**Guided vehicle with a docking cart and a rotary table**

**Who and why**
- A university automation group wants a small automated guided vehicle for its own experiments in handing over loads.
- The vehicle carries a round table, stops beside a free-standing cart and passes the table across. Staff then work on the load from all sides.

**Use**
- Load: 20 kg, standing anywhere on the table.
- Table: takes a base 600 mm across, no higher than 700 mm above the floor. It turns fully and rests at each quarter turn against a 5 N touch at its rim.
- Driving speed: at least 0.25 m/s.
- Handover: within 10 s of docking.
- Running time: three hours of ordinary trials between charges.
- Supply: 24 V on board, 260 W rated.

**Site**
- Dry indoor laboratory, with a 30 mm black floor stripe already laid.
- Vehicle and cart must each pass a 750 mm door with the table aboard. The vehicle may be 1,200 mm long.
- The floor under vehicle and cart may differ by 5 mm in height.
- The vehicle may pass the cart up to 25 mm off its intended distance, either way.
- Everything together: at most 130 kg.

**Safety**
- People walk in the same room. A touch anywhere across the front must stop the vehicle before its hard body arrives, with less than 150 N of push.
- An emergency stop cuts the drives. Only a deliberate act restarts them.
- The load must not roll or tip off, even if power fails half-way.

**Volume, cost and making**
- Two sets a year.
- Material and bought parts: about 6,000 euros a set.
- The university workshop machines, prints, welds and assembles. Job shops nearby offer casting, moulding, sheet work, extrusion, coating, circuit boards and heat treatment. Catalogue suppliers deliver in single pieces.

---

**1. What the loads are**

I allow 80 kg for the vehicle, 17 kg for the cart and 7 kg for the moving table with its carriage: 104 kg in all. Three cases matter.

- Driving: 80 + 7 + 20 = 107 kg at 0.30 m/s.
- Load at the rim, 335 mm from the middle. With rails 345 mm apart it stands 162 mm outside a rail. That gives 196 N x 0.162 m = 32 N m, against 69 N x 0.172 m = 12 N m from the table's own weight. The table would tip, so it needs a hold-down.
- The table half-way over the gap, with the power gone.

**2. The table rolls across on rails and is never held out**

A telescopic fork on the vehicle would need nothing on the cart. With 20 kg at the far rim, it pulls with 196 x 0.785 + 69 x 0.45 = 185 N m about the castors. The vehicle's weight gives 80 x 9.81 x 0.235 = 184 N m, so there is no margin.

Instead, vehicle and cart each carry two rails with four pairs of rollers, 174 mm apart. The step over the gap is 163 mm. A runner 536 mm long therefore always spans at least three pairs. Each pair forms a vee, so it guides sideways too. Travel is 685 mm.

Two angles under the carriage run beneath fixed lips with 8 mm of play. They catch a table that tips sideways at about 2 degrees. Lengthwise, half-way over the gap, it can lean further.

**3. Tracks that don't meet level**

The runners end in tongues bent up by 12 degrees over 25 mm. On a 45 degree leg that lifts 25 x sin 12 x 1.41 = 7.3 mm, more than the 5 mm asked. Ramps on both sides of the gap help a low carriage in.

**4. Two small drives pinch one strip**

A single drive near the vehicle's edge, 250 mm from its middle, would need a strip reaching 685 - 250 = 435 mm behind the table's centre. At home that sticks 110 mm out of the far side. So vehicle and cart have one drive each, and a 600 mm strip under the carriage passes from one to the other. Both hold it for about 215 mm.

- A 50 mm polyurethane tyre and a sprung roller pinch the 4 mm strip. The spring gives 13 N/mm x 18 mm = 234 N, and the rocker turns that into 234 x 27 / 60 = 105 N across its arm. The load's weight plays no part.
- The hardest moment is the climb at the gap: with the load in the middle, half of 30 kg (the table came out at 10 kg) on a slope of 0.30 needs 44 N, plus a few newtons of rolling. With the load at the leading rim, nearly all 30 kg climbs at once, which needs up to 88 N. The deck's drive is rated at 60 N and slips at about 70 N.
- Each drive hangs on an arm that floats sideways with the strip.
- The deck has a wiper-type worm motor, which is cheap and holds the table without current. The cart's planetary motor has a spring brake.
- At either end a solenoid bolt locks the carriage.

**5. Drawing the cart in**

Centring cones would need the vehicle to arrive within a few millimetres. Instead, two electric cylinders with 100 mm of stroke carry holding magnets, 240 mm apart. The vehicle passes 45 mm wide of the docked distance and may be 30 mm off either way. The cylinders then draw the cart in to a 40 mm gap, which sets it square.

The magnets hold without current: 500 N x 0.24 m = 120 N m against twisting. Docked, they stay 25 mm out, which leaves room for a finger. A 64 mm keeper lets the 50 mm magnet land 7 mm off centre.

**6. Wheels that stay on the floor**

Two fixed wheels among four castors would lift on an uneven floor. Each drive wheel therefore sits on a swinging arm, free by 4 degrees or 10 mm either way. The spring gives 6.0 N/mm x 24 mm = 144 N, which is 144 x 235 / 140 = 242 N at the wheel. With the drive's own weight that makes about 280 N.

- Torque: 0.31 N m x 80 x 0.42 = 10 N m, or 133 N at each tyre. Rolling at 3 % of the weight and starting at 0.3 m/s2 need 31 + 32 = 63 N from both.
- Two 6202 bearings in the milled arm carry the wheel, so the worm gearbox carries no weight. The outer bearing sees 280 x 59.5 / 22 = 760 N.

**7. A bumper that can be struck at its end**

One stiff bar on two sliding rods would jam when hit off centre. Here the bar is pinned to one rod in a hole and to the other in a slot, so it swings. Each rod has its own spring and switch.

The stroke is 35 mm. Brakes take 10 mm to fall in. At a grip of 0.45 the wheels give 250 N, or 2.4 m/s2, and skid 0.30² / 4.8 = 19 mm. The two springs end at 2 x 1.27 x 53 = 135 N.

**8. Body and table**

At two sets a year, tooling can't pay. The frame is 26 pieces of 25 x 25 x 2 square tube, sawn and welded, under a skin of 1 mm folded sheet. A self-supporting sheet body would need many more folds and stiffeners for the same fixing points. The cart is welded from 40 x 40 x 3 angle.

The table is spun from 2 mm aluminium, 670 mm across, on four ribs and a 12 mm turntable ring. Staff turn it by hand; a ball detent marks the quarters. A motor would add cost and a further hazard.

**9. Power, cables and stopping**

Two 12 V, 20 Ah lead batteries store 480 Wh, far more cheaply than lithium. The stop button and both bumper switches sit in one loop with a relay that only the start button sets.

Power cables run along the right and control supply along the left, with slack at the wheel arms. The 5 V plugs don't fit 24 V sockets. Nine sprung contacts feed the cart once it is docked.

**Making**
- Sawn and drilled: frame, rails, cart.
- Laser-cut and folded: hood, trays, bridge, carriage, runners.
- Milled: drive arms, roller blocks. Turned: axles, pins, bosses, hubs.
- Printed in nylon: the belt guard. Spun: the table.
- Bought: motors, wheels, castors, bearings, belts, magnets, cylinders, sensors and drivers.
- Weldments are drilled where alignment matters, then powder coated.

**Assembly and service**
1. Weld, ream and coat the frame; set its rivet nuts.
2. Fit castors, bumper guides and the bench-built wheel arms.
3. Fit power gear, boards and cylinders, then lower the hood.
4. Slide in the bumper. Hang the deck drive under its cover; add rails and rollers.
5. Slide the batteries in through the left side, which is also how they are changed. The controls are reached by the front hatch.
6. Build the cart, run the table in over its outer end, and fit the end stop.

**Check against the brief**
- 20 kg anywhere: missed by a little on the cart. Its pieces come to about 24 kg and the table's to 10 kg, more than I allowed, so with the load near a corner one castor carries 83 + 169 = 252 N against its 245 N rating. Castors of the same height, rated at 40 kg, must replace them. The hooks hold the table, but it can lean 2 degrees sideways, and more lengthwise over the gap.
- Table: met, 660 mm flat and 604 mm high, on a ring that turns without a stop. Rest at quarter turns: to be tested; the detent's spread gives 4 to 8 N, so a second one must double that.
- Speed: met, 0.30 m/s, or 0.27 m/s once it is limited for the bumper. Handover: met on a level floor with the load near the middle, 685 / 100 = 7 s, and half a second for the bolts. With 20 kg at the leading rim, the table's nose sinks 3 mm or more over the gap, and the climb back can make the deck's tyre slip, at 88 N against 70 N: missed there until the tongues and ramps change.
- Three hours: to be tested; 480 Wh holds for a slow discharge, and over three hours lead gives about three quarters of it, which allows 120 W on average at most.
- 24 V: met. 260 W: missed with both wheel motors at their rated current, 2 x 5.5 A x 24 V = 264 W, plus 17 W for brakes and contactor and about 10 W of controls, 291 W in all. The controller must hold the two motors to 230 W together.
- Stripe following: to be tested.
- Door and length: met, vehicle and cart each 670 mm wide with the table, and the vehicle 1,056 mm long, or about 1,080 mm with a second bumper like the first.
- Floor step of 5 mm: missed with 20 kg at the leading rim, where the climb needs up to 88 N and the deck's tyre slips at 70 N. Longer, flatter tongues must lift over 3 + 5 = 8 mm with under 60 N, the ramps' drag included; their length has to be worked out. Before they land, a 5 mm step makes the strips drag up the ramps: 25 kg on a slope of 0.18 with a friction of 0.2 takes 25 x 9.81 x 0.38 = 93 N. The ramps therefore need rollers, which leave about 44 N. With the load in the middle, to be tested; the tongues are shaped for 7 mm.
- Passing distance: met, 30 mm either way if the cart stands parallel; a skewed cart uses up some of that.
- 130 kg: to be weighed; I allowed 104 kg, and the pieces as sized come to about 118 kg without the load. The open points add about 8 kg (second bumper 4, taller front pad 2, the rest 2), which makes 126 kg, and 4 kg to spare is little on estimated weights.
- Front contact: missed above 147 mm from the floor, where the hood can arrive first, until the pad rises, and below 49 mm, where a toe can meet the line board or a castor, until it also reaches lower. In between, to be tested; about 34 mm of 35 mm used, 135 N from the springs. With the added parts and the load, 121 kg skid 0.30² x 121 / (2 x 250) = 22 mm, after 10 mm for the brakes and up to 2 mm for the switch. That is too close on an estimated grip, so the controller must hold 0.27 m/s, still above the 0.25 asked, which cuts the skid to 18 mm.
- Emergency stop and restart: to be tested. The loop cuts the drives until the start button is pressed, but a back-off button works past it while the bumper is pushed in and the stop button is out; if that button sticks, the vehicle reverses by itself until the bumper is free. A relay must ignore any press that began before the bumper went in.
- Power failure half-way: to be tested. Worm, brake and hooks hold the table, but nothing fixes the load to its flat top. A non-slip mat and a raised edge outside the 600 mm base must hold it; the edge needs testing.
- Cost: not costed; a priced parts list must be set against the 6,000 euros before release. Lead batteries, the wiper motor, the hand-turned table and stock sections serve it.

Weak spots, and trade-offs I accept:
- The cart's castors have no brakes. If it is moved beyond the cylinders' reach, someone must put it back. Two of the new castors need foot brakes, released before docking.
- There is no bumper at the rear, and only one stop button, also at the rear. A second bumper must stop the drives there, the back-off included. It needs its own button to drive off forward, with a relay like the back-off's, or it could hold someone against a wall. Two fuses and the rear plate's opening must make room for its guides. A second stop button must go on the front. The front bumper feels only what it meets between 49 and 147 mm above the floor. Its pad must rise over the hood's upright front, with openings for the range sensors, reach down close to the floor, and be tested for jamming. With 60 mm of rod guided and a friction of 0.2, plain guides jam at a knock more than 60 / (2 x 0.2) = 150 mm above the rods, and the pad's top will lie 240 mm above. Each guide therefore needs a ball bushing at both ends.
- The range sensors are outside the stop loop.
- Some plugs of equal voltage can still be swapped, so they are checked before switching on.

Open points, none of them in the model yet:
- These hold up release: castors, tongues, rollers on the ramps, second detent, mat and edge, back-off relay, both bumpers, the front stop button, the limits on speed and motor power, and the costing.

design.py (build123d, millimetres) builds the pieces and their assembly, and ends with product, the parts list, where each made piece names the folder of its shop programs. Its other words: bodies: what moves as one, the first standing still; joins: how the copies of a body hold; joints: a tree, each at 0 in the pose drawn; stops: copies that meet at the end of a range; loops: pins that close a linkage; couples: gears, screws, belts and cables; followers: pushed along until they touch; rolls: how it runs on the floor; springs: their two ends; cables: drawn only; order: each copy with the way it comes from, and how far; show: about six seconds of the product at work; along: threaded on before the wire is fixed; carries: the load of its use; yearly: how many are made in a year; spec: the ratings, loads, sizes and flows of such a product; drives: what moves each axis; tools: tool points with their payload. Part 1 of 5:

FILE: design.py
"""Guided vehicle with its docking cart (the stand) and a rotary table on a sliding carriage.

The vehicle drives along x. The stand is docked at its right flank, toward -y.
"""

import math
from functools import cache

from build123d import *


X, Y, Z = Vector(1, 0, 0), Vector(0, 1, 0), Vector(0, 0, 1)


def sin(angle):
    return math.sin(math.radians(angle))


def cos(angle):
    return math.cos(math.radians(angle))


def tan(angle):
    return math.tan(math.radians(angle))


# ---------------------------------------------------------------- sizes: body
BODY_L, BODY_W = 980, 650
SKIRT_Z, KNEE_Z, ROOF_Z = 45, 320, 510
SLOPE_RUN = 100
SLOPE = math.degrees(math.atan2(SLOPE_RUN, ROOF_Z - KNEE_Z))  # from upright
SKIN, SKIN_BEND, SKIN_HOLE = 1, 1.5, 5  # sheet, inner radius and the holes of its M4 screws
HATCH_W, HATCH_TOP, HATCH_GAP = 410, 185, 1  # the top is measured up the slope from the knee
HATCH_T = 0.8  # thinner than the hood, so that it can be pushed in over the knee tube
HINGE_AT, HINGE_W, HINGE_T, KNUCKLE = 10, 16, 0.8, 3.4
CATCH_AT, CATCH_D, CATCH_OUT, CATCH_RIM, CATCH_TRAVEL = 168, 10, 2.5, 0.6, 14  # push-to-open catch of the hatch
CATCH_BLOCK, CATCH_WALL, CATCH_PRESS = (30, 16), 12, 0.09
SONAR_Z, SONAR_PITCH, SONAR_RING, SONAR_THREAD = 271, 182, 38, 30
FLANK_SCREWS_LOW = (-395, 0, 395)
FLANK_SCREWS_HIGH = (-105, 105)
ROOF_SCREW_XS, CROSS_SCREW_Y, KNEE_SCREW_Y = (228, 371), 207, 230
CLIP_X, CLIP_YS, INNER_CLIP = 230, (130, 168, 217), (200, 141)
STRIP_L, STRIP_H, STRIP_T, STRIP_Z = 870, 25, 3, 35  # the black skirt strip
ROOF_WINDOW, ROOF_WINDOW_AT = (114, 244), (-11, -43)  # for the deck motor and the latch, under the drive beam
ESTOP_AT, BUTTON_PITCH, PANEL_Y, PANEL_Z = 110, 60, 120, 230  # controls at the rear
BACK_OFF_Y = 270  # the back-off button is pressed from beside the vehicle, out of its path

# ---------------------------------------------------------------- sizes: frame
TUBE, TUBE_WALL, TUBE_CORNER = 25, 2, 1  # the corner is the inner radius
FRAME_X, FRAME_Y, FRAME_TOP = BODY_L / 2 - SKIN, BODY_W / 2 - SKIN, ROOF_Z - SKIN
BASE_Z = 100  # underside of the base frame, the castors' height
BASE_TOP = BASE_Z + TUBE
SIDE_Y, END_X = FRAME_Y - TUBE / 2, FRAME_X - TUBE / 2
LOW_Z, HIGH_Z = BASE_Z + TUBE / 2, FRAME_TOP - TUBE / 2
CROSS_L = 2 * (FRAME_Y - TUBE)
BAY_X, ROOF_TUBE_X = 140, 373
SLOPE_DEPTH = SKIN + 1 + TUBE / 2  # the slope tubes lie 1 under the hood, clear of its bends
SLOPE_END = (HIGH_Z - KNEE_Z + SLOPE_DEPTH * sin(SLOPE)) / cos(SLOPE)
ROOF_RAIL_L = 2 * (BODY_L / 2 - SLOPE_END * sin(SLOPE) - SLOPE_DEPTH * cos(SLOPE))
ROOF_MITRE = (90 - SLOPE) / 2
POST_L = KNEE_Z - (SKIN + TUBE / 2) * tan(SLOPE) - BASE_TOP
MID_POST_L = FRAME_TOP - TUBE - BASE_TOP
PLATE_T, PLATE_BACK, PLATE_WINDOW, REAR_WINDOW_Y = 4, 330, (90, 90), -152
PLATE_TOP = BASE_Z + PLATE_T
CASTOR_X, CASTOR_Y = 385, 235
CASTOR_D, CASTOR_W, CASTOR_TRAIL, CASTOR_HOLES, CASTOR_T = 75, 25, 30, (61.5, 51.5), 2.5

# ---------------------------------------------------------------- sizes: wheel drive
WHEEL_D, WHEEL_W, TRACK = 150, 40, 530
AXLE_Z = WHEEL_D / 2
ARM_Y, ARM_T = 196, 40  # the arm's inner face, and its thickness
ARM_MID = ARM_Y + ARM_T / 2
ARM_BOSS, ARM_EYE, ARM_WINDOW, TAIL_L, TAIL_H = 80, 32, 30, 112, 24
WINDOW_AT, TAIL_HOLE, SPIGOT_PLAY, ARM_SWING = 75, 12, 0.1, 4
BEARING_BORE, BEARING_D, BEARING_W, BEARING_RING = 15, 35, 11, 21.4  # 6202
SPIGOT_D, SPIGOT_H, GEAR_PCD, GEAR_W, GEAR_RATIO, WORM_X = 55, 2.5, 65, 56, 80, 30  # size 030 worm gearbox
RETAINER_T, SHOULDER_D, SHOULDER_T = 1.5, 30, 3
BEARINGS_AT = (SPIGOT_H + RETAINER_T, ARM_T - SHOULDER_T - BEARING_W)
REGISTER_DEPTH, SEAT_DEPTH = BEARINGS_AT[0] + 0.2, ARM_T - SHOULDER_T + 0.3  # the gearbox seats on the arm, and the bearings keep some end float
AXLE_D, AXLE_COLLAR = 14, 19
WHEEL_AT = TRACK / 2 - ARM_Y
WHEEL_END = WHEEL_AT + WHEEL_W / 2
KEY_W, KEY_L, KEY_DEPTH = 5, 25, 3  # DIN 6885 A
KEYS_AT = (-GEAR_W / 2, WHEEL_AT - 3)
PIVOT_D, PIVOT_BUSH, LUG_T, LUG_W, LUG_GAP = 12, 14, 5, 28, 1.3
PIN_GRIP = ARM_T + 2 * (LUG_GAP + LUG_T) + 0.6
SPRING_X = -95
BRACKET, BRACKET_T = 50, 5
TAIL_TOP, BRACKET_TOP = AXLE_Z + TAIL_H / 2, BASE_Z + BRACKET
WHEEL_SPRING = dict(wire=3, outer=30, active_coils=7, free_length=82, fitted_length=BRACKET_TOP - BRACKET_T - TAIL_TOP)
BUFFER_D, BUFFER_BORE, BUMP_L, DROOP_L, TAIL_TRAVEL = 22, 7.6, 34, 5, 17.2

# ---------------------------------------------------------------- sizes: supply and controls
BATTERY = (77, 181, 167)
BATTERY_X, POLE_X, POLE_Y, POLE_D, POLE_H, BOOT_BORE = 40, 22, -75, 12, 6, 11.6
TERMINAL_T, TERMINAL_BARREL, TERMINAL_SLEEVE, TERMINAL_ENDS = 1, 5.6, 6.7, (8.3, 13.7, 21.8)  # crimp ring terminal M5: where its sleeve starts, its barrel ends, and its sleeve ends
TRAY_T, TRAY_Z, TRAY_SCREW_Y, TRAY_LIP = 2, 50, 60, (130, 16)
TIE_X, TIE_L, CLAMP_L = 93, 140, 210
BATTERY_TOP = TRAY_Z + TRAY_T + BATTERY[2]
SHELF_X, SHELF_Z, SHELF_L, SHELF_W, SHELF_FOOT, SHELF_T = 395, 215, 130, 340, 24, 2
SHELF_SCREWS = [(SHELF_X + x, side * (SHELF_W / 2 + 14)) for x in (-45, 45) for side in (-1, 1)]
STANDOFF_H, STANDOFF_D, PCB_T = 10, 4.2, 1.6
BOARD_Z = SHELF_Z + STANDOFF_H
DRIVER, DRIVER_HOLES, DRIVER_YS = (83, 51), (76, 44), (-135, -78, -21)
CONTROLLER, CONTROLLER_HOLES, CONTROLLER_Y = (120, 160), (110, 130), 88
# The controller's keyed sockets, along its rear, front, right and left edge: JST XH for 24 V, but JST VH for the two pairs of 0.75 mm2.
# The 5 V leads have JST PH, so that no plug fits a socket of the other voltage.
HEAVY_SOCKETS, HEAVY_PITCH = ("supply", "coil"), 3.96
LOGIC_SOCKETS = ("right encoder", "left encoder", "line", *[f"range {k}" for k in range(1, 5)], *[f"driver {k}" for k in range(1, 4)])
SOCKETS = {
    **{name: (-52, y) for name, y in zip(("right encoder", "right brake", "latch", "supply", "coil", "stop", "left brake", "left encoder"), (-50, -36, -22, -7, 5, 20, 33, 48))},
    **{name: (52, y) for name, y in zip(("dock", "range 1", "range 2", "line", "range 3", "range 4"), (-46, -26, -11, 9, 29, 44))},
    **{name: (x, -72) for name, x in zip(("right bumper", "left bumper", "front coupler", "rear coupler", "driver 3", "driver 2", "driver 1"), (-44, -32, -19, -5, 10, 24, 38))},
    **{name: (x, -63) for name, x in zip(("front magnet", "rear magnet"), (-9, 1))},
    **{name: (x, 72) for name, x in zip(("panel", "link", "light 1", "light 2", "light 3", "light 4"), (-34, -14, 0, 13, 26, 39))},
}
LINE_SOCKET = (-11, 0)
LINE_BOARD, LINE_HOLES, LINE_DROP = (36, 150), 136, 70
POWER_X = -385
CONTACTOR_Y, BLOCK_Y, POWER_HOLES = 70, -25, 64
FUSE_Y, CHARGE_FUSE_Y, CONTROL_FUSE_Y = -110, -150, 23
EYE_THREAD = 18  # light sensors
DECK_EYES_AT = ((-140, -230), (-120, 140), (-120, 265))  # the last is covered only while the pallet is home
LANE_Y, LANE_CLAMP = 109, (30, 6)  # the cables cross the bay tubes in flat clamps with this opening
HIGH_CLAMP_YS = (-110, 20)  # two more, under the front deck tube

# ---------------------------------------------------------------- sizes: dock
DOCK_EYE_X, CONTACT_X, CONTACT_Z, PAD_HOLES, POLE_PITCH = -100, 150, 322, 22, (16, 18)
MAGNET_X, MAGNET_Z, MAGNET_D, MAGNET_L, MAGNET_LEAD = 120, 449, 50, 30, 18  # one on each side of the track's middle
MAGNET_OUT = 25  # when docked, which leaves room for a finger between keeper and flank; on the way both magnets lie flush
COUPLER_D, COUPLER_L, COUPLER_NOSE, COUPLER_ROD, COUPLER_STROKE = 28, 220, (16, 12), 10, 100  # the electric cylinder that carries a magnet
STAND_OFF = 45  # the vehicle passes so much further from the stand than it docks, within 30 either way
HANGER_W, HANGER_BORE, LEAD_BORE = 54, 16.5, 5
HANGER_Y = BRACKET + 1 - FRAME_Y  # the face on which a coupler seats
KEEPER_D = 64

# ---------------------------------------------------------------- sizes: bumper
BUMPER_X, BUMPER_Z, BUMPER_H, PAD_T, PAD_R, PAD_EDGE = 505, 98, 98, 35, 8, 5
BUMPER_T, BAR_L, BAR_PLAY = 2, 590, 6  # a face plate on a square tube, which runs into a notch of the hood
PAD_RIM, PAD_CORNER, PAD_POCKET = 5, 6.5, TUBE + BUMPER_T  # the pad is hollow, and its rim folds against the hood
NUMBER_PLATE, NUMBER_T, NUMBER_RIM, NUMBER_RECESS, NUMBER_CORNER = (208, 84), 1.5, 4, 0.5, 4.5
BUMPER_STROKE, FLAG_T = 35, 3
ROD_Y, ROD_Z, ROD_D, ROD_PLAY, ROD_TAIL, ROD_NOSE = 125, 80, 20, 0.2, 12, 8.5  # each rod slides by itself
CLEVIS_D, CLEVIS_L, CLEVIS_END, CLEVIS_HOLE = 8, 30, 3.5, 8.2  # ISO 2341 B: the bar swings on such a pin in each rod
BAR_SLOT, BAR_WINDOW = 3, (26, 20.2)  # the left pin's travel along the bar, and the openings for the rods
GUIDE_L, GUIDE_W, GUIDE_H, GUIDE_EYE, GUIDE_THREAD = 130, 50, 40, (13, 8), 23
GUIDE_X = BUMPER_X - BUMPER_STROKE - GUIDE_L
GUIDE_SCREWS = [(x, y) for x in (28, 112) for y in (-17.5, 17.5)]
SWITCH_X, SWITCH_T, SWITCH_HOLES = 8.85, 10.3, ((-5.15, -11.1), (5.15, 11.1))  # V3 microswitch
BUMPER_SPRING = dict(wire=1.6, outer=19, active_coils=10, free_length=80, fitted_length=62)

# ---------------------------------------------------------------- sizes: rails and rollers
GAUGE, RAIL_L, RAIL_W, RAIL_H, RAIL_WALL = 345, 640, 40, 20, 3
RAIL_TOP = ROOF_Z + RAIL_H
RAIL_ACCESS = 10  # holes for the heads of the deck rails' screws, under the blocks
ROLLER_PITCH = 174
STATIONS = [(k - 1.5) * ROLLER_PITCH for k in range(4)]
BLOCK_L, BLOCK_T, RIDGE_L, RIDGE_H, BLOCK_SCREW = 76, 7, 22, 17, 21
ROLLER_X, ROLLER_Z = 26, 554
ROLLER_BORE, ROLLER_D, ROLLER_W = 8, 28, 11
SPACER_D, SPACER_L = 12, 11
VEE_Z = ROLLER_Z - ROLLER_X  # where the axes of a pair meet
RIDGE_FACE = ROLLER_X * math.sqrt(2) - ROLLER_W / 2 - SPACER_L
UPRIGHT_X, UPRIGHT_TOP, UPRIGHT_T, UPRIGHT_FOOT, UPRIGHT_HOLE = 76, 567, 2, 26, 16
EDGING_H, EDGING_T, EDGING_CROWN = 12, 1.5, 4
EDGING_L = 560  # it begins where the first rollers have lifted a pallet that comes in low

# ---------------------------------------------------------------- sizes: carriage and table
PALLET_Y = -320
TABLE_D, TABLE_RIM, TABLE_T, TABLE_BEND = 670, 20, 2, 3
RUNNER, RUNNER_T, RUNNER_L = 30, 3, 536
RAMP_L, RAMP_ANGLE, RAMP_SPAN = 25, 12, (12, 27)  # each leg ends in a tongue that rides up on a roller 7 out of line
RUNNER_Z = VEE_Z + ROLLER_D / math.sqrt(2)
CARRIAGE_Z = RUNNER_Z + (RUNNER + RUNNER_T) / math.sqrt(2)
CARRIAGE_W, CARRIAGE_L, CARRIAGE_T = 396, 560, 2.5
CARRIAGE_WINDOWS = [(x, side * 215, w, 86) for x, w in ((106, 88), (-120, 60)) for side in (-1, 1)] + [(88, 0, 52, 90)]
SKID_L, SKID_ANGLE = 25, 10  # a ramp at the gap, on the deck's cover and on the bridge, lifts a pallet that comes in 7 low
SKID_DROP = SKID_L * tan(SKID_ANGLE)
KEEL_X, KEEL_H, KEEL_T, KEEL_L, KEEL_TIP, KEEL_TAPER = -20, 20, 4, 600, 1, 5  # the drive strip
HOOK_XS, HOOK, HOOK_T, HOOK_L = (45, -121), 20, 2, 540  # two angles that run under the lips of deck and stand, so that the pallet can't tip either way
RING_D, RING_SPLIT, RING_BORE, RING_H = 300, 258, 236, 12  # turntable ring
RING_OUTER_PCD, DETENT_PCD, DETENT_RING, DETENT_T = 288, 326, (346, 276), 1.5
RING_SCREWS = [((RING_SPLIT + RING_BORE) / 4 * cos(a), (RING_SPLIT + RING_BORE) / 4 * sin(a)) for a in (45, 135, 225, 315)]
RIB, RIB_FROM, RIB_TO = 15, 40, 320
RING_Z = CARRIAGE_Z + CARRIAGE_T
RIB_Z = RING_Z + RING_H + DETENT_T
TABLE_TOP = RIB_Z + RIB + TABLE_T
PLUNGER_D, PLUNGER_L, BALL_D, BALL_OUT, DETENT_HOLE = 12, 22, 8, 2.5, 5  # the table's detent
DETENT = (DETENT_PCD / 2 * cos(45), DETENT_PCD / 2 * sin(45))

# ---------------------------------------------------------------- sizes: transfer drives
# Deck and stand have one each. A tyre and a sprung roller pinch the drive strip between them, on an arm that floats with the strip.
BEAM_Z, BEAM_T = 544.5, 2.5  # the underside of the cover between the uprights, and of the stand's bridge
BEAM_TOP, BEAM_FLAP = BEAM_Z + BEAM_T, ROOF_Z + 2
TYRE_D, TYRE_BORE, TYRE_W, TYRE_Z, SQUEEZE = 50, 38, 16, 550, 0.4
TYRE_X, PINCH_X = KEEL_X - TYRE_D / 2 + SQUEEZE, KEEL_X + KEEL_T + ROLLER_D / 2
TYRE_YS, BELT_ANGLES, BELT_CENTRES = (-250, -595), (80, 44), 220
TEETH, TOOTH_PITCH, BELT_W, PULLEY_W, PULLEY_FLANGE = 20, 5, 9, 14, 36  # HTD 5M
SETTING = 4  # slots that set a belt's tension
POST_D, POST_HEAD, POST_THREAD, POST_BUSH = 12, (20, 3), 11, 14
BUSH_T, END_PLAY = 1, 0.2  # a bush's flange
LEVER_T, BOSS_D, BOSS_L, BOSS_SPIGOT = 5, 24, 17.8, 19
HUB_NECK, HUB_L = 18, 32.8
ROCKER_T, ROCKER_L, ROCKER_ENDS, CRANK, CRANK_W = 12, 60, (18, 22), 27, 16
ROCKER_HUB, ROCKER_FACE = 11, 24  # the plate is spot-faced to this thickness round its pin
PIVOT_L, STUD_L, ROCKER_PIN_L = [length + 2 * BUSH_T + END_PLAY for length in (BOSS_L + LEVER_T, HUB_L, ROCKER_HUB)]
LEVER_Z = BEAM_Z - PIVOT_L + BUSH_T
LEVER_TOP = LEVER_Z + LEVER_T
ARM_PIVOTS, ARM_STOPS, STOP_PLAYS = ((-57, -100), (-33, -385)), ((-57, -170), (-78, -385)), (2, 1.3)
ROCKER_STOP, ROCKER_HOLE = 30, 11  # a screw's head in this hole limits the rocker's swing
ROCKER_SPRING = dict(wire=2.5, outer=17, active_coils=10, free_length=63, fitted_length=45)
SEAT_X, SPRING_POST = CRANK_W / 2 + ROCKER_SPRING["fitted_length"], (16, 20, 12)
GUARD_ENDS, GUARD_WALL, GUARD_H, GUARD_SCREWS, GUARD_FLOOR = (57, 45), 2, 20, (60, 140), 7
SHAFT_D, SHAFT_OUT = 10, LEVER_T + BUSH_T + PULLEY_W  # of both gearmotors
WIPER_PCD = 76
WIPER_BOSSES = [(WIPER_PCD / 2 * cos(a), WIPER_PCD / 2 * sin(a)) for a in (60, 180, 300)]
LATCHES_AT, LATCH_THREAD, LATCH_STROKE, LATCH_SLOT = ((-50, 60), (-74, -425)), 16, 18, (16, 12)  # on the deck and on the stand
LIP_W, LIP_GAP, LIP_PLAY = 19.5, 8.5, 8  # the gap is from a hook's tip to the back of its lip; the play passes a track 7 out of level
LIP_XS = [x + HOOK + LIP_GAP for x in HOOK_XS]
LIP_TOP = CARRIAGE_Z - HOOK + HOOK_T + LIP_PLAY + BEAM_T
DECK_LIP_L, DECK_LIP_Y, STAND_LIP_L = 320, -40, 110
BUFFER_X, BUFFER_Y, BUFFER, BUFFER_R, BUFFER_STUDS = 30, 210, (22, 64, 19), 10, 36
DOG_T = 10  # the block under the carriage that meets it

# ---------------------------------------------------------------- sizes: stand
STAND_W, STAND_L, STAND_Z, DOCK_GAP = 425, 650, 27, 40
ANGLE, ANGLE_T = 40, 3
DOCK_Y = -BODY_W / 2 - DOCK_GAP
OUTER_Y = DOCK_Y - STAND_L
STAND_RAIL_Y = DOCK_Y - RAIL_L / 2
LEG_L, LEG_MID, LEG_SCREWS = ROOF_Z - STAND_Z - 2 * ANGLE, (ROOF_Z + STAND_Z) / 2, (-170, 0, 170)
TAB, TAB_T, STEM_AT, STEM_HOLE = 45, 4, 30, 8.5
WASHER_T = 1.6  # ISO 7089 M8
SMALL_D, SMALL_W, SMALL_H, SMALL_TRAIL, STEM_L = 40, 15, 48, 10, 35
BRACKET_Z = SMALL_H + WASHER_T  # washers on the stems bring the two tracks level
DOCK_PANEL = (410, 467)
CONTACT_PLATE, CONTACT_T = (44, 62), 3
BONDS_AT = ((160, 412), (-160, 420))
DOUBLER, DOUBLER_T, DOUBLER_PITCH, DOUBLER_ROW = (264, 116), 3, 113, 371
DOUBLER_Z = ROOF_Z - ANGLE - DOUBLER[1] / 2
DOUBLER_SCREWS = [(k * DOUBLER_PITCH, DOUBLER_ROW) for k in (-1, 0, 1)]
STOP_W, STOP_T, STOP_CRANK, STOP_SCREW_Z = 40, 5, 17, 483
STOP_BACKING = (25, 8)
STOP_LEVELS = (465, 527, 570, 616)
STOP_PAD = (44, 12)
PARKED_Y = OUTER_Y - STOP_CRANK + STOP_PAD[1] + TABLE_D / 2
STOP_RIB = (42, 10)
PLANET_D, PLANET_L, PLANET_PCD, PLANET_PILOT = 60, 112, 48, 24  # the gearmotor that hangs from the arm
BRIDGE_XS, BRIDGE_FOOT, BRIDGE_YS, BRIDGE_STEP = (-125.5, 81.5), 24.5, (DOCK_Y - 1, -400, -442), -58  # carries the stand's drive, latch and sensor
BRIDGE_SCREWS = [(x + side * (BRIDGE_FOOT - 9), DOCK_Y - ANGLE / 2) for x, side in zip(BRIDGE_XS, (-1, 1))]
BRIDGE_TONGUE, BRIDGE_SKID = (-100, -496), (-112, 68)  # the corner of the tongue that carries the sensor, and the sides of the ramp
STAND_EYE = (-74, -480)  # covered only after the pallet has run over the stand's bolt
REST, REST_T, REST_Y, REST_FROM, REST_HOLE = 30, 3, -495, -15, 17  # the angle that carries the arm's rest
REST_L = STAND_W / 2 - ANGLE - REST_FROM

# ---------------------------------------------------------------- sizes: standard screws
PITCH = {3: 0.5, 4: 0.7, 5: 0.8, 6: 1, 8: 1.25, 12: 1.75}
CLEAR = {3: 3.4, 4: 4.5, 5: 5.5, 6: 6.6, 8: 9}
HEAD = {3: 5.5, 4: 7, 5: 8.5, 6: 10, 8: 13}
FLATS = {3: 5.5, 4: 7, 5: 8, 6: 10, 8: 13, 12: 18}
SOCKET = {3: 2.5, 4: 3, 5: 4, 6: 5, 8: 6}
NUT_H = {4: 3.2, 5: 4.7, 6: 5.2, 8: 6.8}
LOCK_NUT_H = {4: 5, 6: 7, 8: 9.2}
RIVET_NUT = {4: (6, 10.5, 4.5), 5: (7, 12.5, 5.5)}  # hole, length and thread
SUNK = 2.24  # ISO 10642 head over thread
LEAD_IN = 0.5  # chamfer of shaft ends and bores

UP = (Align.CENTER, Align.CENTER, Align.MIN)
DOWN = (Align.CENTER, Align.CENTER, Align.MAX)
SIDES = (-1, 1)
ENDS = (1, -1)
CORNERS = [(end, side) for end in ENDS for side in SIDES]


# ================================================================ helpers
def at(x, y, z, up=Z, along=None):
    """A place whose own z points along up and whose own x points along along."""
    up = Vector(up)
    return Location(Plane((x, y, z), along or (X if abs(up.X) < 1e-6 else Y), up))


def on_slope(end, across, up, out=0):
    """A place on the front (1) or rear (-1) slope: across the vehicle, up from the knee, and out of the skin."""
    return at(end * BODY_L / 2, 0, KNEE_Z, (end * cos(SLOPE), 0, sin(SLOPE)), end * Y) * Pos(across, up, out)


def half_section(*points):
    """The half section (radius, z) of a round piece."""
    with BuildSketch(Plane.XZ) as section:
        Polygon(*points, align=None)
    return section.sketch


def bent_section(plane, points, t, r):
    """Sheet of thickness t to the left of a line through points, bent with inner radius r."""
    line = [Vector(*p) for p in points]
    left = [Z.cross(b - a).normalized() for a, b in zip(line, line[1:])]
    mitres = [left[0], *[(m + n) / (1 + m.dot(n)) for m, n in zip(left, left[1:])], left[-1]]
    other = [p + m * t for p, m in zip(line, mitres)]
    with BuildSketch(plane) as section:
        Polygon(*line, *other[::-1], align=None)
        for k in range(1, len(line) - 1):
            inside, outside = (other[k], line[k]) if left[k - 1].cross(left[k]).Z > 0 else (line[k], other[k])
            fillet(section.vertices().sort_by_distance(inside)[0], r)
            fillet(section.vertices().sort_by_distance(outside)[0], r + t)
    return section.sketch


def box_section(w=TUBE, h=TUBE, wall=TUBE_WALL):
    with BuildSketch(Plane.YZ) as section:
        RectangleRounded(w, h, wall + TUBE_CORNER)
        RectangleRounded(w - 2 * wall, h - 2 * wall, TUBE_CORNER, mode=Mode.SUBTRACT)
    return section.sketch


def angle_section(w, h, t):
    with BuildSketch(Plane.YZ) as section:
        Polygon((0, 0), (w, 0), (w, t), (t, t), (t, h), (0, h), align=None)
    return section.sketch


def sawn(section, length, start=0, end=0, bevel=0):
    """A length of stock along x, about its middle, with a mitre at each end. A bevel widens both ends along z."""
    with BuildPart() as bar:
        extrude(section, amount=length / 2 + 60, both=True)
        split(bisect_by=Plane((length / 2, 0, 0), z_dir=(1, -tan(end), -tan(bevel))), keep=Keep.BOTTOM)
        split(bisect_by=Plane((-length / 2, 0, 0), z_dir=(1, -tan(start), tan(bevel))), keep=Keep.TOP)
    return bar.part


def rivet_hole(thread, wall):
    """The room of a flush rivet nut in a wall under z = 0."""
    r = RIVET_NUT[thread][0] / 2
    with BuildPart() as room:
        revolve(half_section((0, 0), (r + LEAD_IN, 0), (r, -LEAD_IN), (r, -wall - 1), (0, -wall - 1)), Axis.Z)
    return room.part


def tapped(d, depth):
    """The room of a blind tapped hole, down from z = 0: thread, core hole and drill point."""
    core, floor = (d - PITCH[d]) / 2, depth + 1.6 * PITCH[d]
    with BuildPart() as room:
        revolve(half_section((0, 0), (d / 2, 0), (d / 2, -depth), (core, -depth), (core, -floor), (0, -floor - core / tan(59))), Axis.Z)
    return room.part


def sleeve(outer, bore, length):
    with BuildPart() as tube:
        Cylinder(outer / 2, length, align=UP)
        Hole(bore / 2)
    return tube.part


def coil(spring):
    return sleeve(spring["outer"], spring["outer"] - 2 * spring["wire"], spring["fitted_length"])


def panel(w, h, t, r=0):
    with BuildPart() as sheet:
        with BuildSketch():
            RectangleRounded(w, h, r) if r else Rectangle(w, h)
        extrude(amount=t)
    return sheet.part


def grid(size, x=0, y=0):
    """The corners of a rectangle about x, y."""
    return [(x + i * size[0] / 2, y + j * size[1] / 2) for i in SIDES for j in SIDES]


def turned_by(point, angle):
    return (point[0] * cos(angle) - point[1] * sin(angle), point[0] * sin(angle) + point[1] * cos(angle))


def tapered_slot(ends, length):
    """Round ends of two diameters, at x = 0 and x = length."""
    lean = math.degrees(math.acos((ends[0] - ends[1]) / 2 / length))
    a, b = [turned_by((d / 2, 0), lean) for d in ends]
    with BuildSketch() as slot:
        Circle(ends[0] / 2)
        with Locations((length, 0)):
            Circle(ends[1] / 2)
        Polygon((a[0], -a[1]), (length + b[0], -b[1]), (length + b[0], b[1]), a, align=None)
    return slot.sketch


def rounded_polygon(points, r):
    with BuildSketch() as outline:
        Polygon(*points, align=None)
        fillet(outline.vertices(), r)
    return outline.sketch


# ================================================================ vehicle frame
def frame_tube(length, thread=0, holes=()):
    """Square tube with holes for rivet nuts along its upper wall."""
    with BuildPart() as tube:
        add(sawn(box_section(), length))
        if holes:
            with Locations(*[(x, 0, TUBE / 2) for x in holes]):
                add(rivet_hole(thread, TUBE_WALL), mode=Mode.SUBTRACT)
    return tube.part


@cache
def make_side_rail():
    return frame_tube(2 * FRAME_X, 4, FLANK_SCREWS_LOW)


@cache
def make_cross_tube():
    return frame_tube(CROSS_L, 4, (-CROSS_SCREW_Y, CROSS_SCREW_Y))


@cache
def make_bay_tube():
    return frame_tube(CROSS_L, 5, (-TRAY_SCREW_Y, TRAY_SCREW_Y))


@cache
def make_deck_tube():
    return frame_tube(CROSS_L, 5, STATIONS)


@cache
def make_knee_tube():
    return frame_tube(2 * FRAME_Y, 4, (-SIDE_Y, -KNEE_SCREW_Y, KNEE_SCREW_Y, SIDE_Y))


@cache
def make_mid_post():
    return frame_tube(MID_POST_L)


@cache
def make_corner_post():
    return sawn(box_section(), POST_L, end=SLOPE)


@cache
def make_slope_tube():
    return sawn(box_section(), SLOPE_END - TUBE, end=ROOF_MITRE)


@cache
def make_roof_rail():
    with BuildPart() as rail:
        add(sawn(box_section(), ROOF_RAIL_L, -ROOF_MITRE, ROOF_MITRE))
        with Locations(*[(x, 0, TUBE / 2) for x in FLANK_SCREWS_HIGH]):
            add(rivet_hole(4, TUBE_WALL), mode=Mode.SUBTRACT)
        with Locations(*[at(end * x, TUBE / 2, 0, Y) for end in ENDS for x in (*ROOF_SCREW_XS, UPRIGHT_X + UPRIGHT_HOLE)]):
            add(rivet_hole(4, TUBE_WALL), mode=Mode.SUBTRACT)
    return rail.part


def castor_plate(holes, window_y):
    """Lies at the front, in the vehicle's x and y. holes: more of them, by diameter."""
    with BuildPart() as plate:
        with BuildSketch():
            with Locations((PLATE_BACK, 0)):
                Rectangle(FRAME_X - TUBE - PLATE_BACK, CROSS_L, align=(Align.MIN, Align.CENTER))
            with Locations(*[p for side in SIDES for p in grid(CASTOR_HOLES, CASTOR_X, side * CASTOR_Y)]):
                Circle(CLEAR[8] / 2, mode=Mode.SUBTRACT)
            for d, places in holes.items():
                with Locations(*places):
                    Circle(d / 2, mode=Mode.SUBTRACT)
            with Locations((SHELF_X, window_y)):
                RectangleRounded(*PLATE_WINDOW, 12, mode=Mode.SUBTRACT)
        extrude(amount=PLATE_T)
    return plate.part


GUIDE_HOLES = [(GUIDE_X + x, side * ROD_Y + y) for side in SIDES for x, y in GUIDE_SCREWS]
LINE_POSTS = [(SHELF_X, side * LINE_HOLES / 2) for side in SIDES]
POWER_SCREWS = [(POWER_X + end * POWER_HOLES / 2, y) for y in (CONTACTOR_Y, CONTROL_FUSE_Y, BLOCK_Y, FUSE_Y, CHARGE_FUSE_Y) for end in ENDS]


@cache
def make_front_plate():
    return castor_plate({4: SHELF_SCREWS, CLEAR[4]: LINE_POSTS, CLEAR[6]: GUIDE_HOLES}, 0)


@cache
def make_rear_plate():
    return castor_plate({4: [(-x, -y) for x, y in POWER_SCREWS]}, REAR_WINDOW_Y)


@cache
def make_pivot_lug():
    with BuildPart() as lug:
        with BuildSketch():
            Circle(LUG_W / 2)
            Rectangle(LUG_W, BASE_Z - AXLE_Z, align=(Align.CENTER, Align.MIN))
        extrude(amount=LUG_T)
        Hole(PIVOT_D / 2)
    return lug.part


@cache
def make_spring_bracket():
    with BuildPart() as bracket:
        add(sawn(angle_section(BRACKET, BRACKET, BRACKET_T), ARM_T))
        with Locations((0, SPRING_X + BAY_X - TUBE / 2, 0)):
            Hole(CLEAR[8] / 2)
    return bracket.part


@cache
def make_magnet_hanger():
    """An angle under the right roof rail. It holds a coupler by its nose, and passes the magnet's lead."""
    with BuildPart() as hanger:
        add(sawn(angle_section(BRACKET, BRACKET, BRACKET_T), HANGER_W))
        with Locations((0, FRAME_TOP - TUBE - MAGNET_Z, 0)):
            Hole(HANGER_BORE / 2)
            with Locations((-MAGNET_LEAD, 0)):
                Hole(LEAD_BORE / 2 + 1)
    return hanger.part


CATCH_DEPTH = HATCH_T + CATCH_OUT + CATCH_BLOCK[0] / 2
CATCH_BLOCK_L = (FRAME_TOP - TUBE - KNEE_Z + CATCH_DEPTH * sin(SLOPE)) / cos(SLOPE) - CATCH_AT + CATCH_WALL


@cache
def make_catch_block():
    """Hangs under the front roof tube, along the slope."""
    with BuildPart() as block:
        with BuildSketch(Plane.YZ):
            Rectangle(*CATCH_BLOCK)
        extrude(amount=CATCH_BLOCK_L, both=True)
        split(bisect_by=Plane((CATCH_BLOCK_L / 2, 0, 0), z_dir=(1, -tan(SLOPE), 0)), keep=Keep.BOTTOM)
        split(bisect_by=Plane.YZ.offset(-CATCH_BLOCK_L / 2), keep=Keep.TOP)
        with Locations(at(CATCH_WALL - CATCH_BLOCK_L / 2, 0, 0, Y)):
            Hole(CATCH_D / 2)
    return block.part


# ================================================================ skin
SONAR_YS = [(k - 1.5) * SONAR_PITCH for k in range(4)]
HOOD_SCREWS = [
    *[at(end * ROOF_TUBE_X, side * CROSS_SCREW_Y, ROOF_Z) for end, side in CORNERS],
    *[at(end * x, side * SIDE_Y, ROOF_Z) for x in ROOF_SCREW_XS for end, side in CORNERS],
    *[on_slope(end, side * y, TUBE / 2) for end, side in CORNERS for y in (KNEE_SCREW_Y, SIDE_Y)],
    *[at(end * BODY_L / 2, side * CROSS_SCREW_Y, LOW_Z, end * X) for end, side in CORNERS],
]
UPRIGHT_SCREWS = [(end * (UPRIGHT_X + UPRIGHT_HOLE), side * SIDE_Y) for end, side in CORNERS]
RAIL_SCREWS = [(end * GAUGE / 2, y) for end in ENDS for y in STATIONS]
SONARS = [at(BODY_L / 2, y, SONAR_Z, X) for y in SONAR_YS]
DECK_EYES = [at(x, y, ROOF_Z) for x, y in DECK_EYES_AT]
CLIPS_AT = [*[(CLIP_X, y) for y in CLIP_YS], INNER_CLIP]
BUZZER, ESTOP, TRANSFER, START = [on_slope(-1, k * BUTTON_PITCH, ESTOP_AT) for k in range(-1, 3)]
BACK_OFF = on_slope(-1, -BACK_OFF_Y, ESTOP_AT)
BUTTONS = [START, TRANSFER, BACK_OFF]
MAIN_SWITCH, LINK_SOCKET, CHARGE_SOCKET = [at(-BODY_L / 2, k * PANEL_Y, PANEL_Z, -X) for k in (-1, -0.5, 1)]


@cache
def make_hood():
    front = [(BODY_L / 2, SKIRT_Z), (BODY_L / 2, KNEE_Z), (BODY_L / 2 - SLOPE_RUN, ROOF_Z)]
    holes = {
        SKIN_HOLE: HOOD_SCREWS + [at(x, y, ROOF_Z) for x, y in UPRIGHT_SCREWS] + [at(x, y, ROOF_Z) for x, y in CLIPS_AT],
        SKIN_HOLE + 1: [at(x, y, ROOF_Z) for x, y in RAIL_SCREWS],
        SONAR_THREAD + 0.5: SONARS,
        EYE_THREAD + 0.5: DECK_EYES,
        22.3: [ESTOP, MAIN_SWITCH, BUZZER, *BUTTONS],
        16.3: [CHARGE_SOCKET, LINK_SOCKET],
    }
    with BuildPart() as hood:
        extrude(bent_section(Plane.XZ, front + [(-x, z) for x, z in front[::-1]], SKIN, SKIN_BEND), amount=FRAME_Y, both=True)
        with Locations(on_slope(1, 0, (HINGE_AT + HATCH_TOP + HATCH_GAP / 2) / 2)):
            Box(HATCH_W + 2 * HATCH_GAP, HATCH_TOP - HINGE_AT + 1.5 * HATCH_GAP, 4 * SKIN, mode=Mode.SUBTRACT)
        with BuildSketch(Plane.XY.offset(ROOF_Z)):
            with Locations(ROOF_WINDOW_AT):
                RectangleRounded(*ROOF_WINDOW, 8)
        extrude(amount=-SKIN, mode=Mode.SUBTRACT)
        with BuildSketch(at(BODY_L / 2, 0, SKIRT_Z, X)):  # the notch behind the bumper
            RectangleRounded(BAR_L + 2 * BAR_PLAY, 2 * (ROD_Z + TUBE / 2 + BAR_PLAY - SKIRT_Z), BAR_PLAY)
        extrude(amount=-SKIN, mode=Mode.SUBTRACT)
        for d, places in holes.items():
            with Locations(*places):
                Hole(d / 2, 2 * SKIN)
    return hood.part


@cache
def make_hatch():
    return panel(HATCH_W, HATCH_TOP - HINGE_AT - HATCH_GAP / 2, HATCH_T, 1)


FLANK_SCREWS = [(x, LOW_Z) for x in FLANK_SCREWS_LOW] + [(x, HIGH_Z) for x in FLANK_SCREWS_HIGH]
PAD_SCREWS = [(CONTACT_X, CONTACT_Z + side * PAD_HOLES) for side in SIDES]
MAGNETS_AT = [(end * MAGNET_X, MAGNET_Z) for end in ENDS]


def side_panel(holes):
    front = [(BODY_L / 2, SKIRT_Z), (BODY_L / 2, KNEE_Z), (BODY_L / 2 - SLOPE_RUN, ROOF_Z)]
    with BuildPart() as side:
        with BuildSketch() as outline:
            Polygon(*front, *[(-x, z) for x, z in front[::-1]], align=None)
            fillet(outline.vertices(), SKIN + SKIN_BEND)
            for d, places in holes.items():
                with Locations(*places):
                    Circle(d / 2, mode=Mode.SUBTRACT)
        extrude(amount=SKIN)
    return side.part


@cache
def make_right_panel():
    return side_panel({SKIN_HOLE: FLANK_SCREWS + PAD_SCREWS, EYE_THREAD + 0.5: [(DOCK_EYE_X, CONTACT_Z)], 14: [(CONTACT_X, CONTACT_Z)], MAGNET_D + 3: MAGNETS_AT})


@cache
def make_left_panel():
    return side_panel({SKIN_HOLE: FLANK_SCREWS})


@cache
def make_skirt_strip():
    return panel(STRIP_L, STRIP_H, STRIP_T, 2)


# ================================================================ wheel drive
GEAR_SCREWS = [turned_by((GEAR_PCD / 2, 0), 45 + 90 * k) for k in range(4)]


@cache
def make_drive_arm():
    """The axle is z, the gearbox sits at z = 0, the pivot lies toward +x."""
    with BuildPart() as arm:
        with BuildSketch() as outline:
            add(tapered_slot((ARM_BOSS, ARM_EYE), BAY_X))
            Rectangle(TAIL_L, TAIL_H, align=(Align.MAX, Align.CENTER))
            fillet(outline.vertices().group_by(Axis.X)[1], 12)
            fillet(outline.vertices().group_by(Axis.X)[0], 3)
        extrude(amount=ARM_T)
        register = (SPIGOT_D + SPIGOT_PLAY) / 2
        seat = [(register + LEAD_IN, 0), (register, LEAD_IN), (register, REGISTER_DEPTH), (BEARING_D / 2 + LEAD_IN, REGISTER_DEPTH), (BEARING_D / 2, REGISTER_DEPTH + LEAD_IN),
                (BEARING_D / 2, SEAT_DEPTH), (SHOULDER_D / 2, SEAT_DEPTH), (SHOULDER_D / 2, ARM_T)]
        revolve(half_section((0, 0), *seat, (0, ARM_T)), Axis.Z, mode=Mode.SUBTRACT)
        with Locations(*GEAR_SCREWS):
            Hole(CLEAR[6] / 2)
        with Locations((WINDOW_AT, 0)):
            Hole(ARM_WINDOW / 2)
        with Locations(at(BAY_X, 0, 0, -Z), (BAY_X, 0, ARM_T)):
            CounterSinkHole(PIVOT_BUSH / 2, PIVOT_BUSH / 2 + LEAD_IN, ARM_T / 2, 90)
        with Locations(at(SPRING_X, 0, ARM_T / 2, Y)):  # the spring bolt swings in this hole
            Hole(TAIL_HOLE / 2, TAIL_H)
    return arm.part


# The axle's steps: diameter, and the z where it ends. The bearing seats are k6, the ends h8.
OUTPUT_L = GEAR_W + 2 * BEARINGS_AT[0]  # the hollow shaft of the gearbox bears on the inner bearing
OUTPUT_END = BEARINGS_AT[0] - OUTPUT_L
AXLE_FROM, AXLE_TO = OUTPUT_END + 0.5, WHEEL_END - 0.5
AXLE_STEPS = [(AXLE_D - 0.02, BEARINGS_AT[0] + 0.3), (BEARING_BORE + 0.01, BEARINGS_AT[0] + BEARING_W), (AXLE_COLLAR, BEARINGS_AT[1]),
              (BEARING_BORE + 0.01, BEARINGS_AT[1] + BEARING_W - 0.3), (AXLE_D - 0.02, AXLE_TO)]
END_THREAD, END_WASHER = 15, 3


def stepped(start, steps, lead=LEAD_IN):
    """The outline (radius, z) of a shaft, with a lead-in at both ends."""
    starts = [start] + [end for _, end in steps]
    line = [point for (d, end), begin in zip(steps, starts) for point in ((d / 2, begin), (d / 2, end))]
    (r0, z0), (r1, z1) = line[0], line[-1]
    return [(r0 - lead, z0), (r0, z0 + lead), *line[1:-1], (r1, z1 - lead), (r1 - lead, z1)]


def shaft(outline, bore=0):
    with BuildPart() as turned:
        revolve(half_section((bore / 2, outline[0][1]), *outline, (bore / 2, outline[-1][1])), Axis.Z)
    return turned.part

@cache
def make_axle():
    with BuildPart() as axle:
        add(shaft(stepped(AXLE_FROM, AXLE_STEPS)))
        with BuildSketch(Plane.YZ.offset(AXLE_D / 2 - KEY_DEPTH)):
            with Locations(*[(0, z) for z in KEYS_AT]):
                SlotOverall(KEY_L, KEY_W, rotation=90)
        extrude(amount=KEY_W, mode=Mode.SUBTRACT)
        with Locations(at(0, 0, AXLE_FROM, -Z), (0, 0, AXLE_TO)):
            add(tapped(6, END_THREAD), mode=Mode.SUBTRACT)
    return axle.part


@cache
def make_bearing_retainer():
    return sleeve(SPIGOT_D - 0.4, SHOULDER_D, RETAINER_T)


PIN_HEAD, PIN_STEPS = 3, [(18, 0), (PIVOT_D - 0.04, PIN_GRIP + 4)]
CLIP_GROOVE = (9, 1.15)  # DIN 6799


@cache
def make_pivot_pin():
    with BuildPart() as pin:
        add(shaft(stepped(-PIN_HEAD, PIN_STEPS)))
        with Locations((0, 0, PIN_GRIP)):
            add(sleeve(2 * PIVOT_D, *CLIP_GROOVE), mode=Mode.SUBTRACT)
    return pin.part


@cache
def make_wheel_spring():
    return coil(WHEEL_SPRING)


@cache
def make_bump_stop():
    return sleeve(BUFFER_D, BUFFER_BORE, BUMP_L)


@cache
def make_droop_stop():
    return sleeve(BUFFER_D, BUFFER_BORE, DROOP_L)


# ================================================================ trays and boards
@cache
def make_battery_tray():
    """Its walls and lips stand half a millimetre off the batteries."""
    wall, lip, edge = BATTERY_X + BATTERY[0] / 2 + 0.5 + TRAY_T, BATTERY[1] / 2 + 0.5 + TRAY_T, BAY_X + TUBE / 2
    with BuildPart() as tray:
        line = [(-edge, BASE_TOP), (-wall, BASE_TOP), (-wall, TRAY_Z), (wall, TRAY_Z), (wall, BASE_TOP), (edge, BASE_TOP)]
        extrude(bent_section(Plane.XZ, line, TRAY_T, TRAY_T), amount=lip - 2 * TRAY_T, both=True)
        line = [(-lip, TRAY_Z + TRAY_LIP[1]), (-lip, TRAY_Z), (lip, TRAY_Z), (lip, TRAY_Z + TRAY_LIP[1])]
        extrude(bent_section(Plane.YZ, line, TRAY_T, TRAY_T), amount=TRAY_LIP[0] / 2, both=True)
        with Locations(*grid((2 * BAY_X, 2 * TRAY_SCREW_Y))):
            Hole(CLEAR[5] / 2)
        with Locations(*[(end * TIE_X, 0) for end in ENDS]):
            Hole(CLEAR[6] / 2)
    return tray.part


@cache
def make_battery_divider():
    return panel(*TRAY_LIP, TRAY_T, 1)


@cache
def make_battery_clamp():
    with BuildPart() as clamp:
        add(sawn(box_section(), CLAMP_L))
        with Locations(*[(end * TIE_X, 0) for end in ENDS]):
            Hole(CLEAR[6] / 2)
    return clamp.part


BOARD_POSTS = [p for y in DRIVER_YS for p in grid(DRIVER_HOLES, SHELF_X, y)] + grid(CONTROLLER_HOLES, SHELF_X, CONTROLLER_Y)


@cache
def make_electronics_tray():
    leg, edge, top = SHELF_W / 2, SHELF_W / 2 + SHELF_FOOT, SHELF_Z - SHELF_T
    with BuildPart() as tray:
        line = [(-edge, PLATE_TOP), (-leg, PLATE_TOP), (-leg, top), (leg, top), (leg, PLATE_TOP), (edge, PLATE_TOP)]
        extrude(bent_section(Plane.YZ.offset(SHELF_X), line, SHELF_T, SHELF_T), amount=SHELF_L / 2, both=True)
        with Locations(*SHELF_SCREWS):
            Hole(CLEAR[4] / 2)
        with Locations(*BOARD_POSTS):
            Hole(STANDOFF_D / 2)
    return tray.part


def bare_board(size, holes, d):
    with BuildPart() as board:
        add(panel(*size, PCB_T))
        with Locations(*holes):
            Hole(d / 2)
    return board.part


@cache
def make_controller_board():
    return bare_board(CONTROLLER, grid(CONTROLLER_HOLES), 3.2)


@cache
def make_line_board():
    return bare_board(LINE_BOARD, [(0, side * LINE_HOLES / 2) for side in SIDES], 4.3)


# ================================================================ bumper
PAD_HOLLOW = (BODY_W - 2 * PAD_RIM, BUMPER_H - 2 * PAD_RIM)
FACE_PLATE = (PAD_HOLLOW[0] - 1, PAD_HOLLOW[1] - 1)


@cache
def make_bumper_plate():
    return panel(*FACE_PLATE, BUMPER_T, PAD_CORNER)


@cache
def make_bumper_bar():
    """The rods enter by its rear wall. It is pinned to the right one in a hole and to the left one in a slot, so that a knock at one end swings it."""
    with BuildPart() as bar:
        add(sawn(box_section(), BAR_L))
        with BuildSketch(Plane.XY.offset(-TUBE / 2)):
            with Locations(*[(side * ROD_Y, 0) for side in SIDES]):
                SlotOverall(*BAR_WINDOW)
        extrude(amount=TUBE_WALL + TUBE_CORNER, mode=Mode.SUBTRACT)
        with BuildSketch(Plane.XZ):
            with Locations((-ROD_Y, 0)):
                Circle(CLEVIS_HOLE / 2)
            with Locations((ROD_Y, 0)):
                SlotCenterToCenter(BAR_SLOT, CLEVIS_HOLE)
        extrude(amount=TUBE, both=True, mode=Mode.SUBTRACT)
    return bar.part


@cache
def make_bumper_pad():
    with BuildPart() as pad:
        add(panel(BODY_W, BUMPER_H, PAD_T, PAD_R))
        fillet(pad.edges().group_by(Axis.Z)[-1], PAD_EDGE)
        add(panel(*PAD_HOLLOW, PAD_POCKET, PAD_CORNER), mode=Mode.SUBTRACT)
    return pad.part


NUMBER_FIELD = (NUMBER_PLATE[0] - 2 * NUMBER_RIM, NUMBER_PLATE[1] - 2 * NUMBER_RIM)


@cache
def make_number_plate():
    with BuildPart() as plate:
        add(panel(*NUMBER_PLATE, NUMBER_T, 5))
        with Locations((0, 0, NUMBER_T - NUMBER_RECESS)):
            add(panel(*NUMBER_FIELD, NUMBER_RECESS, NUMBER_CORNER), mode=Mode.SUBTRACT)
    return plate.part


CLEVIS_AT = BUMPER_X + TUBE / 2 - GUIDE_X
ROD_L = CLEVIS_AT + ROD_NOSE
ROD_STEPS = [(ROD_TAIL, GUIDE_EYE[1] + BUMPER_SPRING["fitted_length"]), (ROD_D - ROD_PLAY, ROD_L)]


@cache
def make_bumper_rod():
    """Its tail carries the spring and the flag."""
    with BuildPart() as rod:
        add(shaft(stepped(0, ROD_STEPS)))
        with Locations(at(0, 0, 0, -Z)):
            add(tapped(6, END_THREAD), mode=Mode.SUBTRACT)
        with Locations(at(0, 0, CLEVIS_AT, Y)):
            Hole(CLEVIS_HOLE / 2)
    return rod.part


@cache
def make_bumper_guide():
    """The rod runs along x in its bore, and the spring seats on the bore's floor. Its mouth stops the bar."""
    with BuildPart() as guide:
        with Locations((0, 0, BASE_Z - ROD_Z)):
            Box(GUIDE_L, GUIDE_W, GUIDE_H, align=(Align.MIN, Align.CENTER, Align.MAX))
        with Locations(at(GUIDE_L, 0, 0, X)):
            CounterSinkHole(ROD_D / 2, ROD_D / 2 + LEAD_IN, GUIDE_L - GUIDE_EYE[1], 90)
            Hole(GUIDE_EYE[0] / 2)
        with Locations(*[(x, y, BASE_Z - ROD_Z) for x, y in GUIDE_SCREWS]):
            add(tapped(6, GUIDE_THREAD), mode=Mode.SUBTRACT)
        with Locations(*[at(SWITCH_X + x, -GUIDE_W / 2, z, -Y) for x, z in SWITCH_HOLES]):
            add(tapped(3, 11), mode=Mode.SUBTRACT)
    return guide.part


@cache
def make_bumper_flag():
    with BuildPart() as flag:
        with BuildSketch():
            with Locations((-12, 0)):
                RectangleRounded(50, 26, 4)
            Circle(CLEAR[6] / 2, mode=Mode.SUBTRACT)
        extrude(amount=FLAG_T)
    return flag.part


@cache
def make_bumper_spring():
    return coil(BUMPER_SPRING)


# ================================================================ rails and rollers
@cache
def make_stand_rail():
    with BuildPart() as rail:
        add(sawn(box_section(RAIL_W, RAIL_H, RAIL_WALL), RAIL_L))
        with Locations(*[(x + side * BLOCK_SCREW, 0, RAIL_H / 2) for x in STATIONS for side in SIDES]):
            add(rivet_hole(5, RAIL_WALL), mode=Mode.SUBTRACT)
    return rail.part


@cache
def make_deck_rail():
    with BuildPart() as rail:
        add(make_stand_rail())
        with Locations(*[(x, 0, RAIL_H / 2) for x in STATIONS]):
            Hole(RAIL_ACCESS / 2, RAIL_WALL + 1)
            Hole(CLEAR[5] / 2)
    return rail.part


def on_ridge(side, out=0):
    """A place on one slanted face of a roller block, in the block's own coordinates."""
    way = Vector(side * sin(45), 0, cos(45))
    return at(*(way * (RIDGE_FACE + out) + Z * (VEE_Z - RAIL_TOP)), way, Y)


def ridge_half_width(z):
    return RIDGE_FACE * math.sqrt(2) + VEE_Z - RAIL_TOP - z


ROLLER_THREAD = 9.9


@cache
def make_roller_block():
    with BuildPart() as block:
        Box(RAIL_W, BLOCK_L, BLOCK_T, align=UP)
        with BuildSketch(Plane.XZ):
            Polygon(*[(side * ridge_half_width(z), z) for side, z in ((-1, BLOCK_T), (1, BLOCK_T), (1, RIDGE_H), (-1, RIDGE_H))], align=None)
        extrude(amount=RIDGE_L / 2, both=True)
        with Locations(*[(0, side * BLOCK_SCREW, BLOCK_T) for side in SIDES]):
            CounterSinkHole(CLEAR[5] / 2, SUNK * 2.5, BLOCK_T, 90)
        with Locations(*[on_ridge(side) for side in SIDES]):
            add(tapped(8, ROLLER_THREAD), mode=Mode.SUBTRACT)
    return block.part


SPACER_BORE, SPACER_OUTLINE = 8.2, stepped(0, [(SPACER_D, SPACER_L)], 0.3)


@cache
def make_roller_spacer():
    return shaft(SPACER_OUTLINE, SPACER_BORE)


@cache
def make_upright():
    with BuildPart() as upright:
        line = [(0, UPRIGHT_TOP - EDGING_CROWN - ROOF_Z), (0, 0), (UPRIGHT_FOOT, 0)]
        extrude(bent_section(Plane.XZ, line, UPRIGHT_T, UPRIGHT_T), amount=RAIL_L / 2, both=True)
        with Locations(*[(UPRIGHT_HOLE, side * SIDE_Y) for side in SIDES]):
            Hole(SKIN_HOLE / 2)
    return upright.part


EDGING = [(side * y, z) for side, y, z in ((-1, UPRIGHT_T / 2 + EDGING_T, 0), (-1, UPRIGHT_T / 2 + EDGING_T, -EDGING_H), (-1, UPRIGHT_T / 2, -EDGING_H), (-1, UPRIGHT_T / 2, -EDGING_CROWN),
                                           (1, UPRIGHT_T / 2, -EDGING_CROWN), (1, UPRIGHT_T / 2, -EDGING_H), (1, UPRIGHT_T / 2 + EDGING_T, -EDGING_H), (1, UPRIGHT_T / 2 + EDGING_T, 0))]


@cache
def make_edging():
    with BuildPart() as edging:
        with BuildSketch(Plane.YZ):
            Polygon(*EDGING, align=None)
        extrude(amount=EDGING_L / 2, both=True)
    return edging.part


# ================================================================ friction drives
# Of the deck's drive and the stand's: the wheel, and the rocker's pivot, each with x along the belt.
BELT_LINES = [Location((TYRE_X, y), angle) for y, angle in zip(TYRE_YS, BELT_ANGLES)]
ROCKER_LINES = [Location((PINCH_X, y), angle) * Pos(ROCKER_L, 0) for y, angle in zip(TYRE_YS, BELT_ANGLES)]
MOTOR_LINES = [BELT_LINES[0] * Location((BELT_CENTRES, 0), 180), BELT_LINES[1] * Pos(BELT_CENTRES, 0)]
PLANET_HOLES = [turned_by((PLANET_PCD / 2, 0), 90 * k) for k in range(4)]  # all four lie clear of the belt
BUFFER_HOLES = [(0, side * BUFFER_STUDS / 2) for side in SIDES]


def wheel_window(k, play):
    """The opening through which a drive's tyre and pinch roller rise."""
    with BuildSketch() as window:
        for x, d in ((TYRE_X, TYRE_D), (PINCH_X, ROLLER_D + 2)):
            with Locations((x, TYRE_YS[k])):
                Circle(d / 2 + play)
        with Locations((KEEL_X, TYRE_YS[k])):
            Rectangle(ROLLER_D, 12)
    return window.sketch


@cache
def make_drive_beam():
    """The cover between the uprights, in the vehicle's own x and y. The deck's drive hangs under it, and it ends in a ramp at the gap."""
    end = RAIL_L / 2 - BEAM_T
    line = [(-end, BEAM_FLAP), (-end, BEAM_Z - SKID_DROP), (SKID_L - end, BEAM_Z), (end, BEAM_Z), (end, BEAM_FLAP)]
    with BuildPart() as beam:
        extrude(bent_section(Plane.YZ, line, BEAM_T, BEAM_T), amount=UPRIGHT_X, both=True)
        with BuildSketch(Plane.XY.offset(BEAM_Z)):
            add(wheel_window(0, 1.5))
            with Locations(ARM_PIVOTS[0], ARM_STOPS[0]):
                Circle(CLEAR[6] / 2)
            with Locations(LATCHES_AT[0]):
                Circle(LATCH_THREAD / 2 + 0.2)
            with Locations(*[(BUFFER_X, BUFFER_Y + BUFFER[1] / 2 + y) for _, y in BUFFER_HOLES]):
                Circle(CLEAR[5] / 2)
        extrude(amount=BEAM_T, mode=Mode.SUBTRACT)
    return beam.part
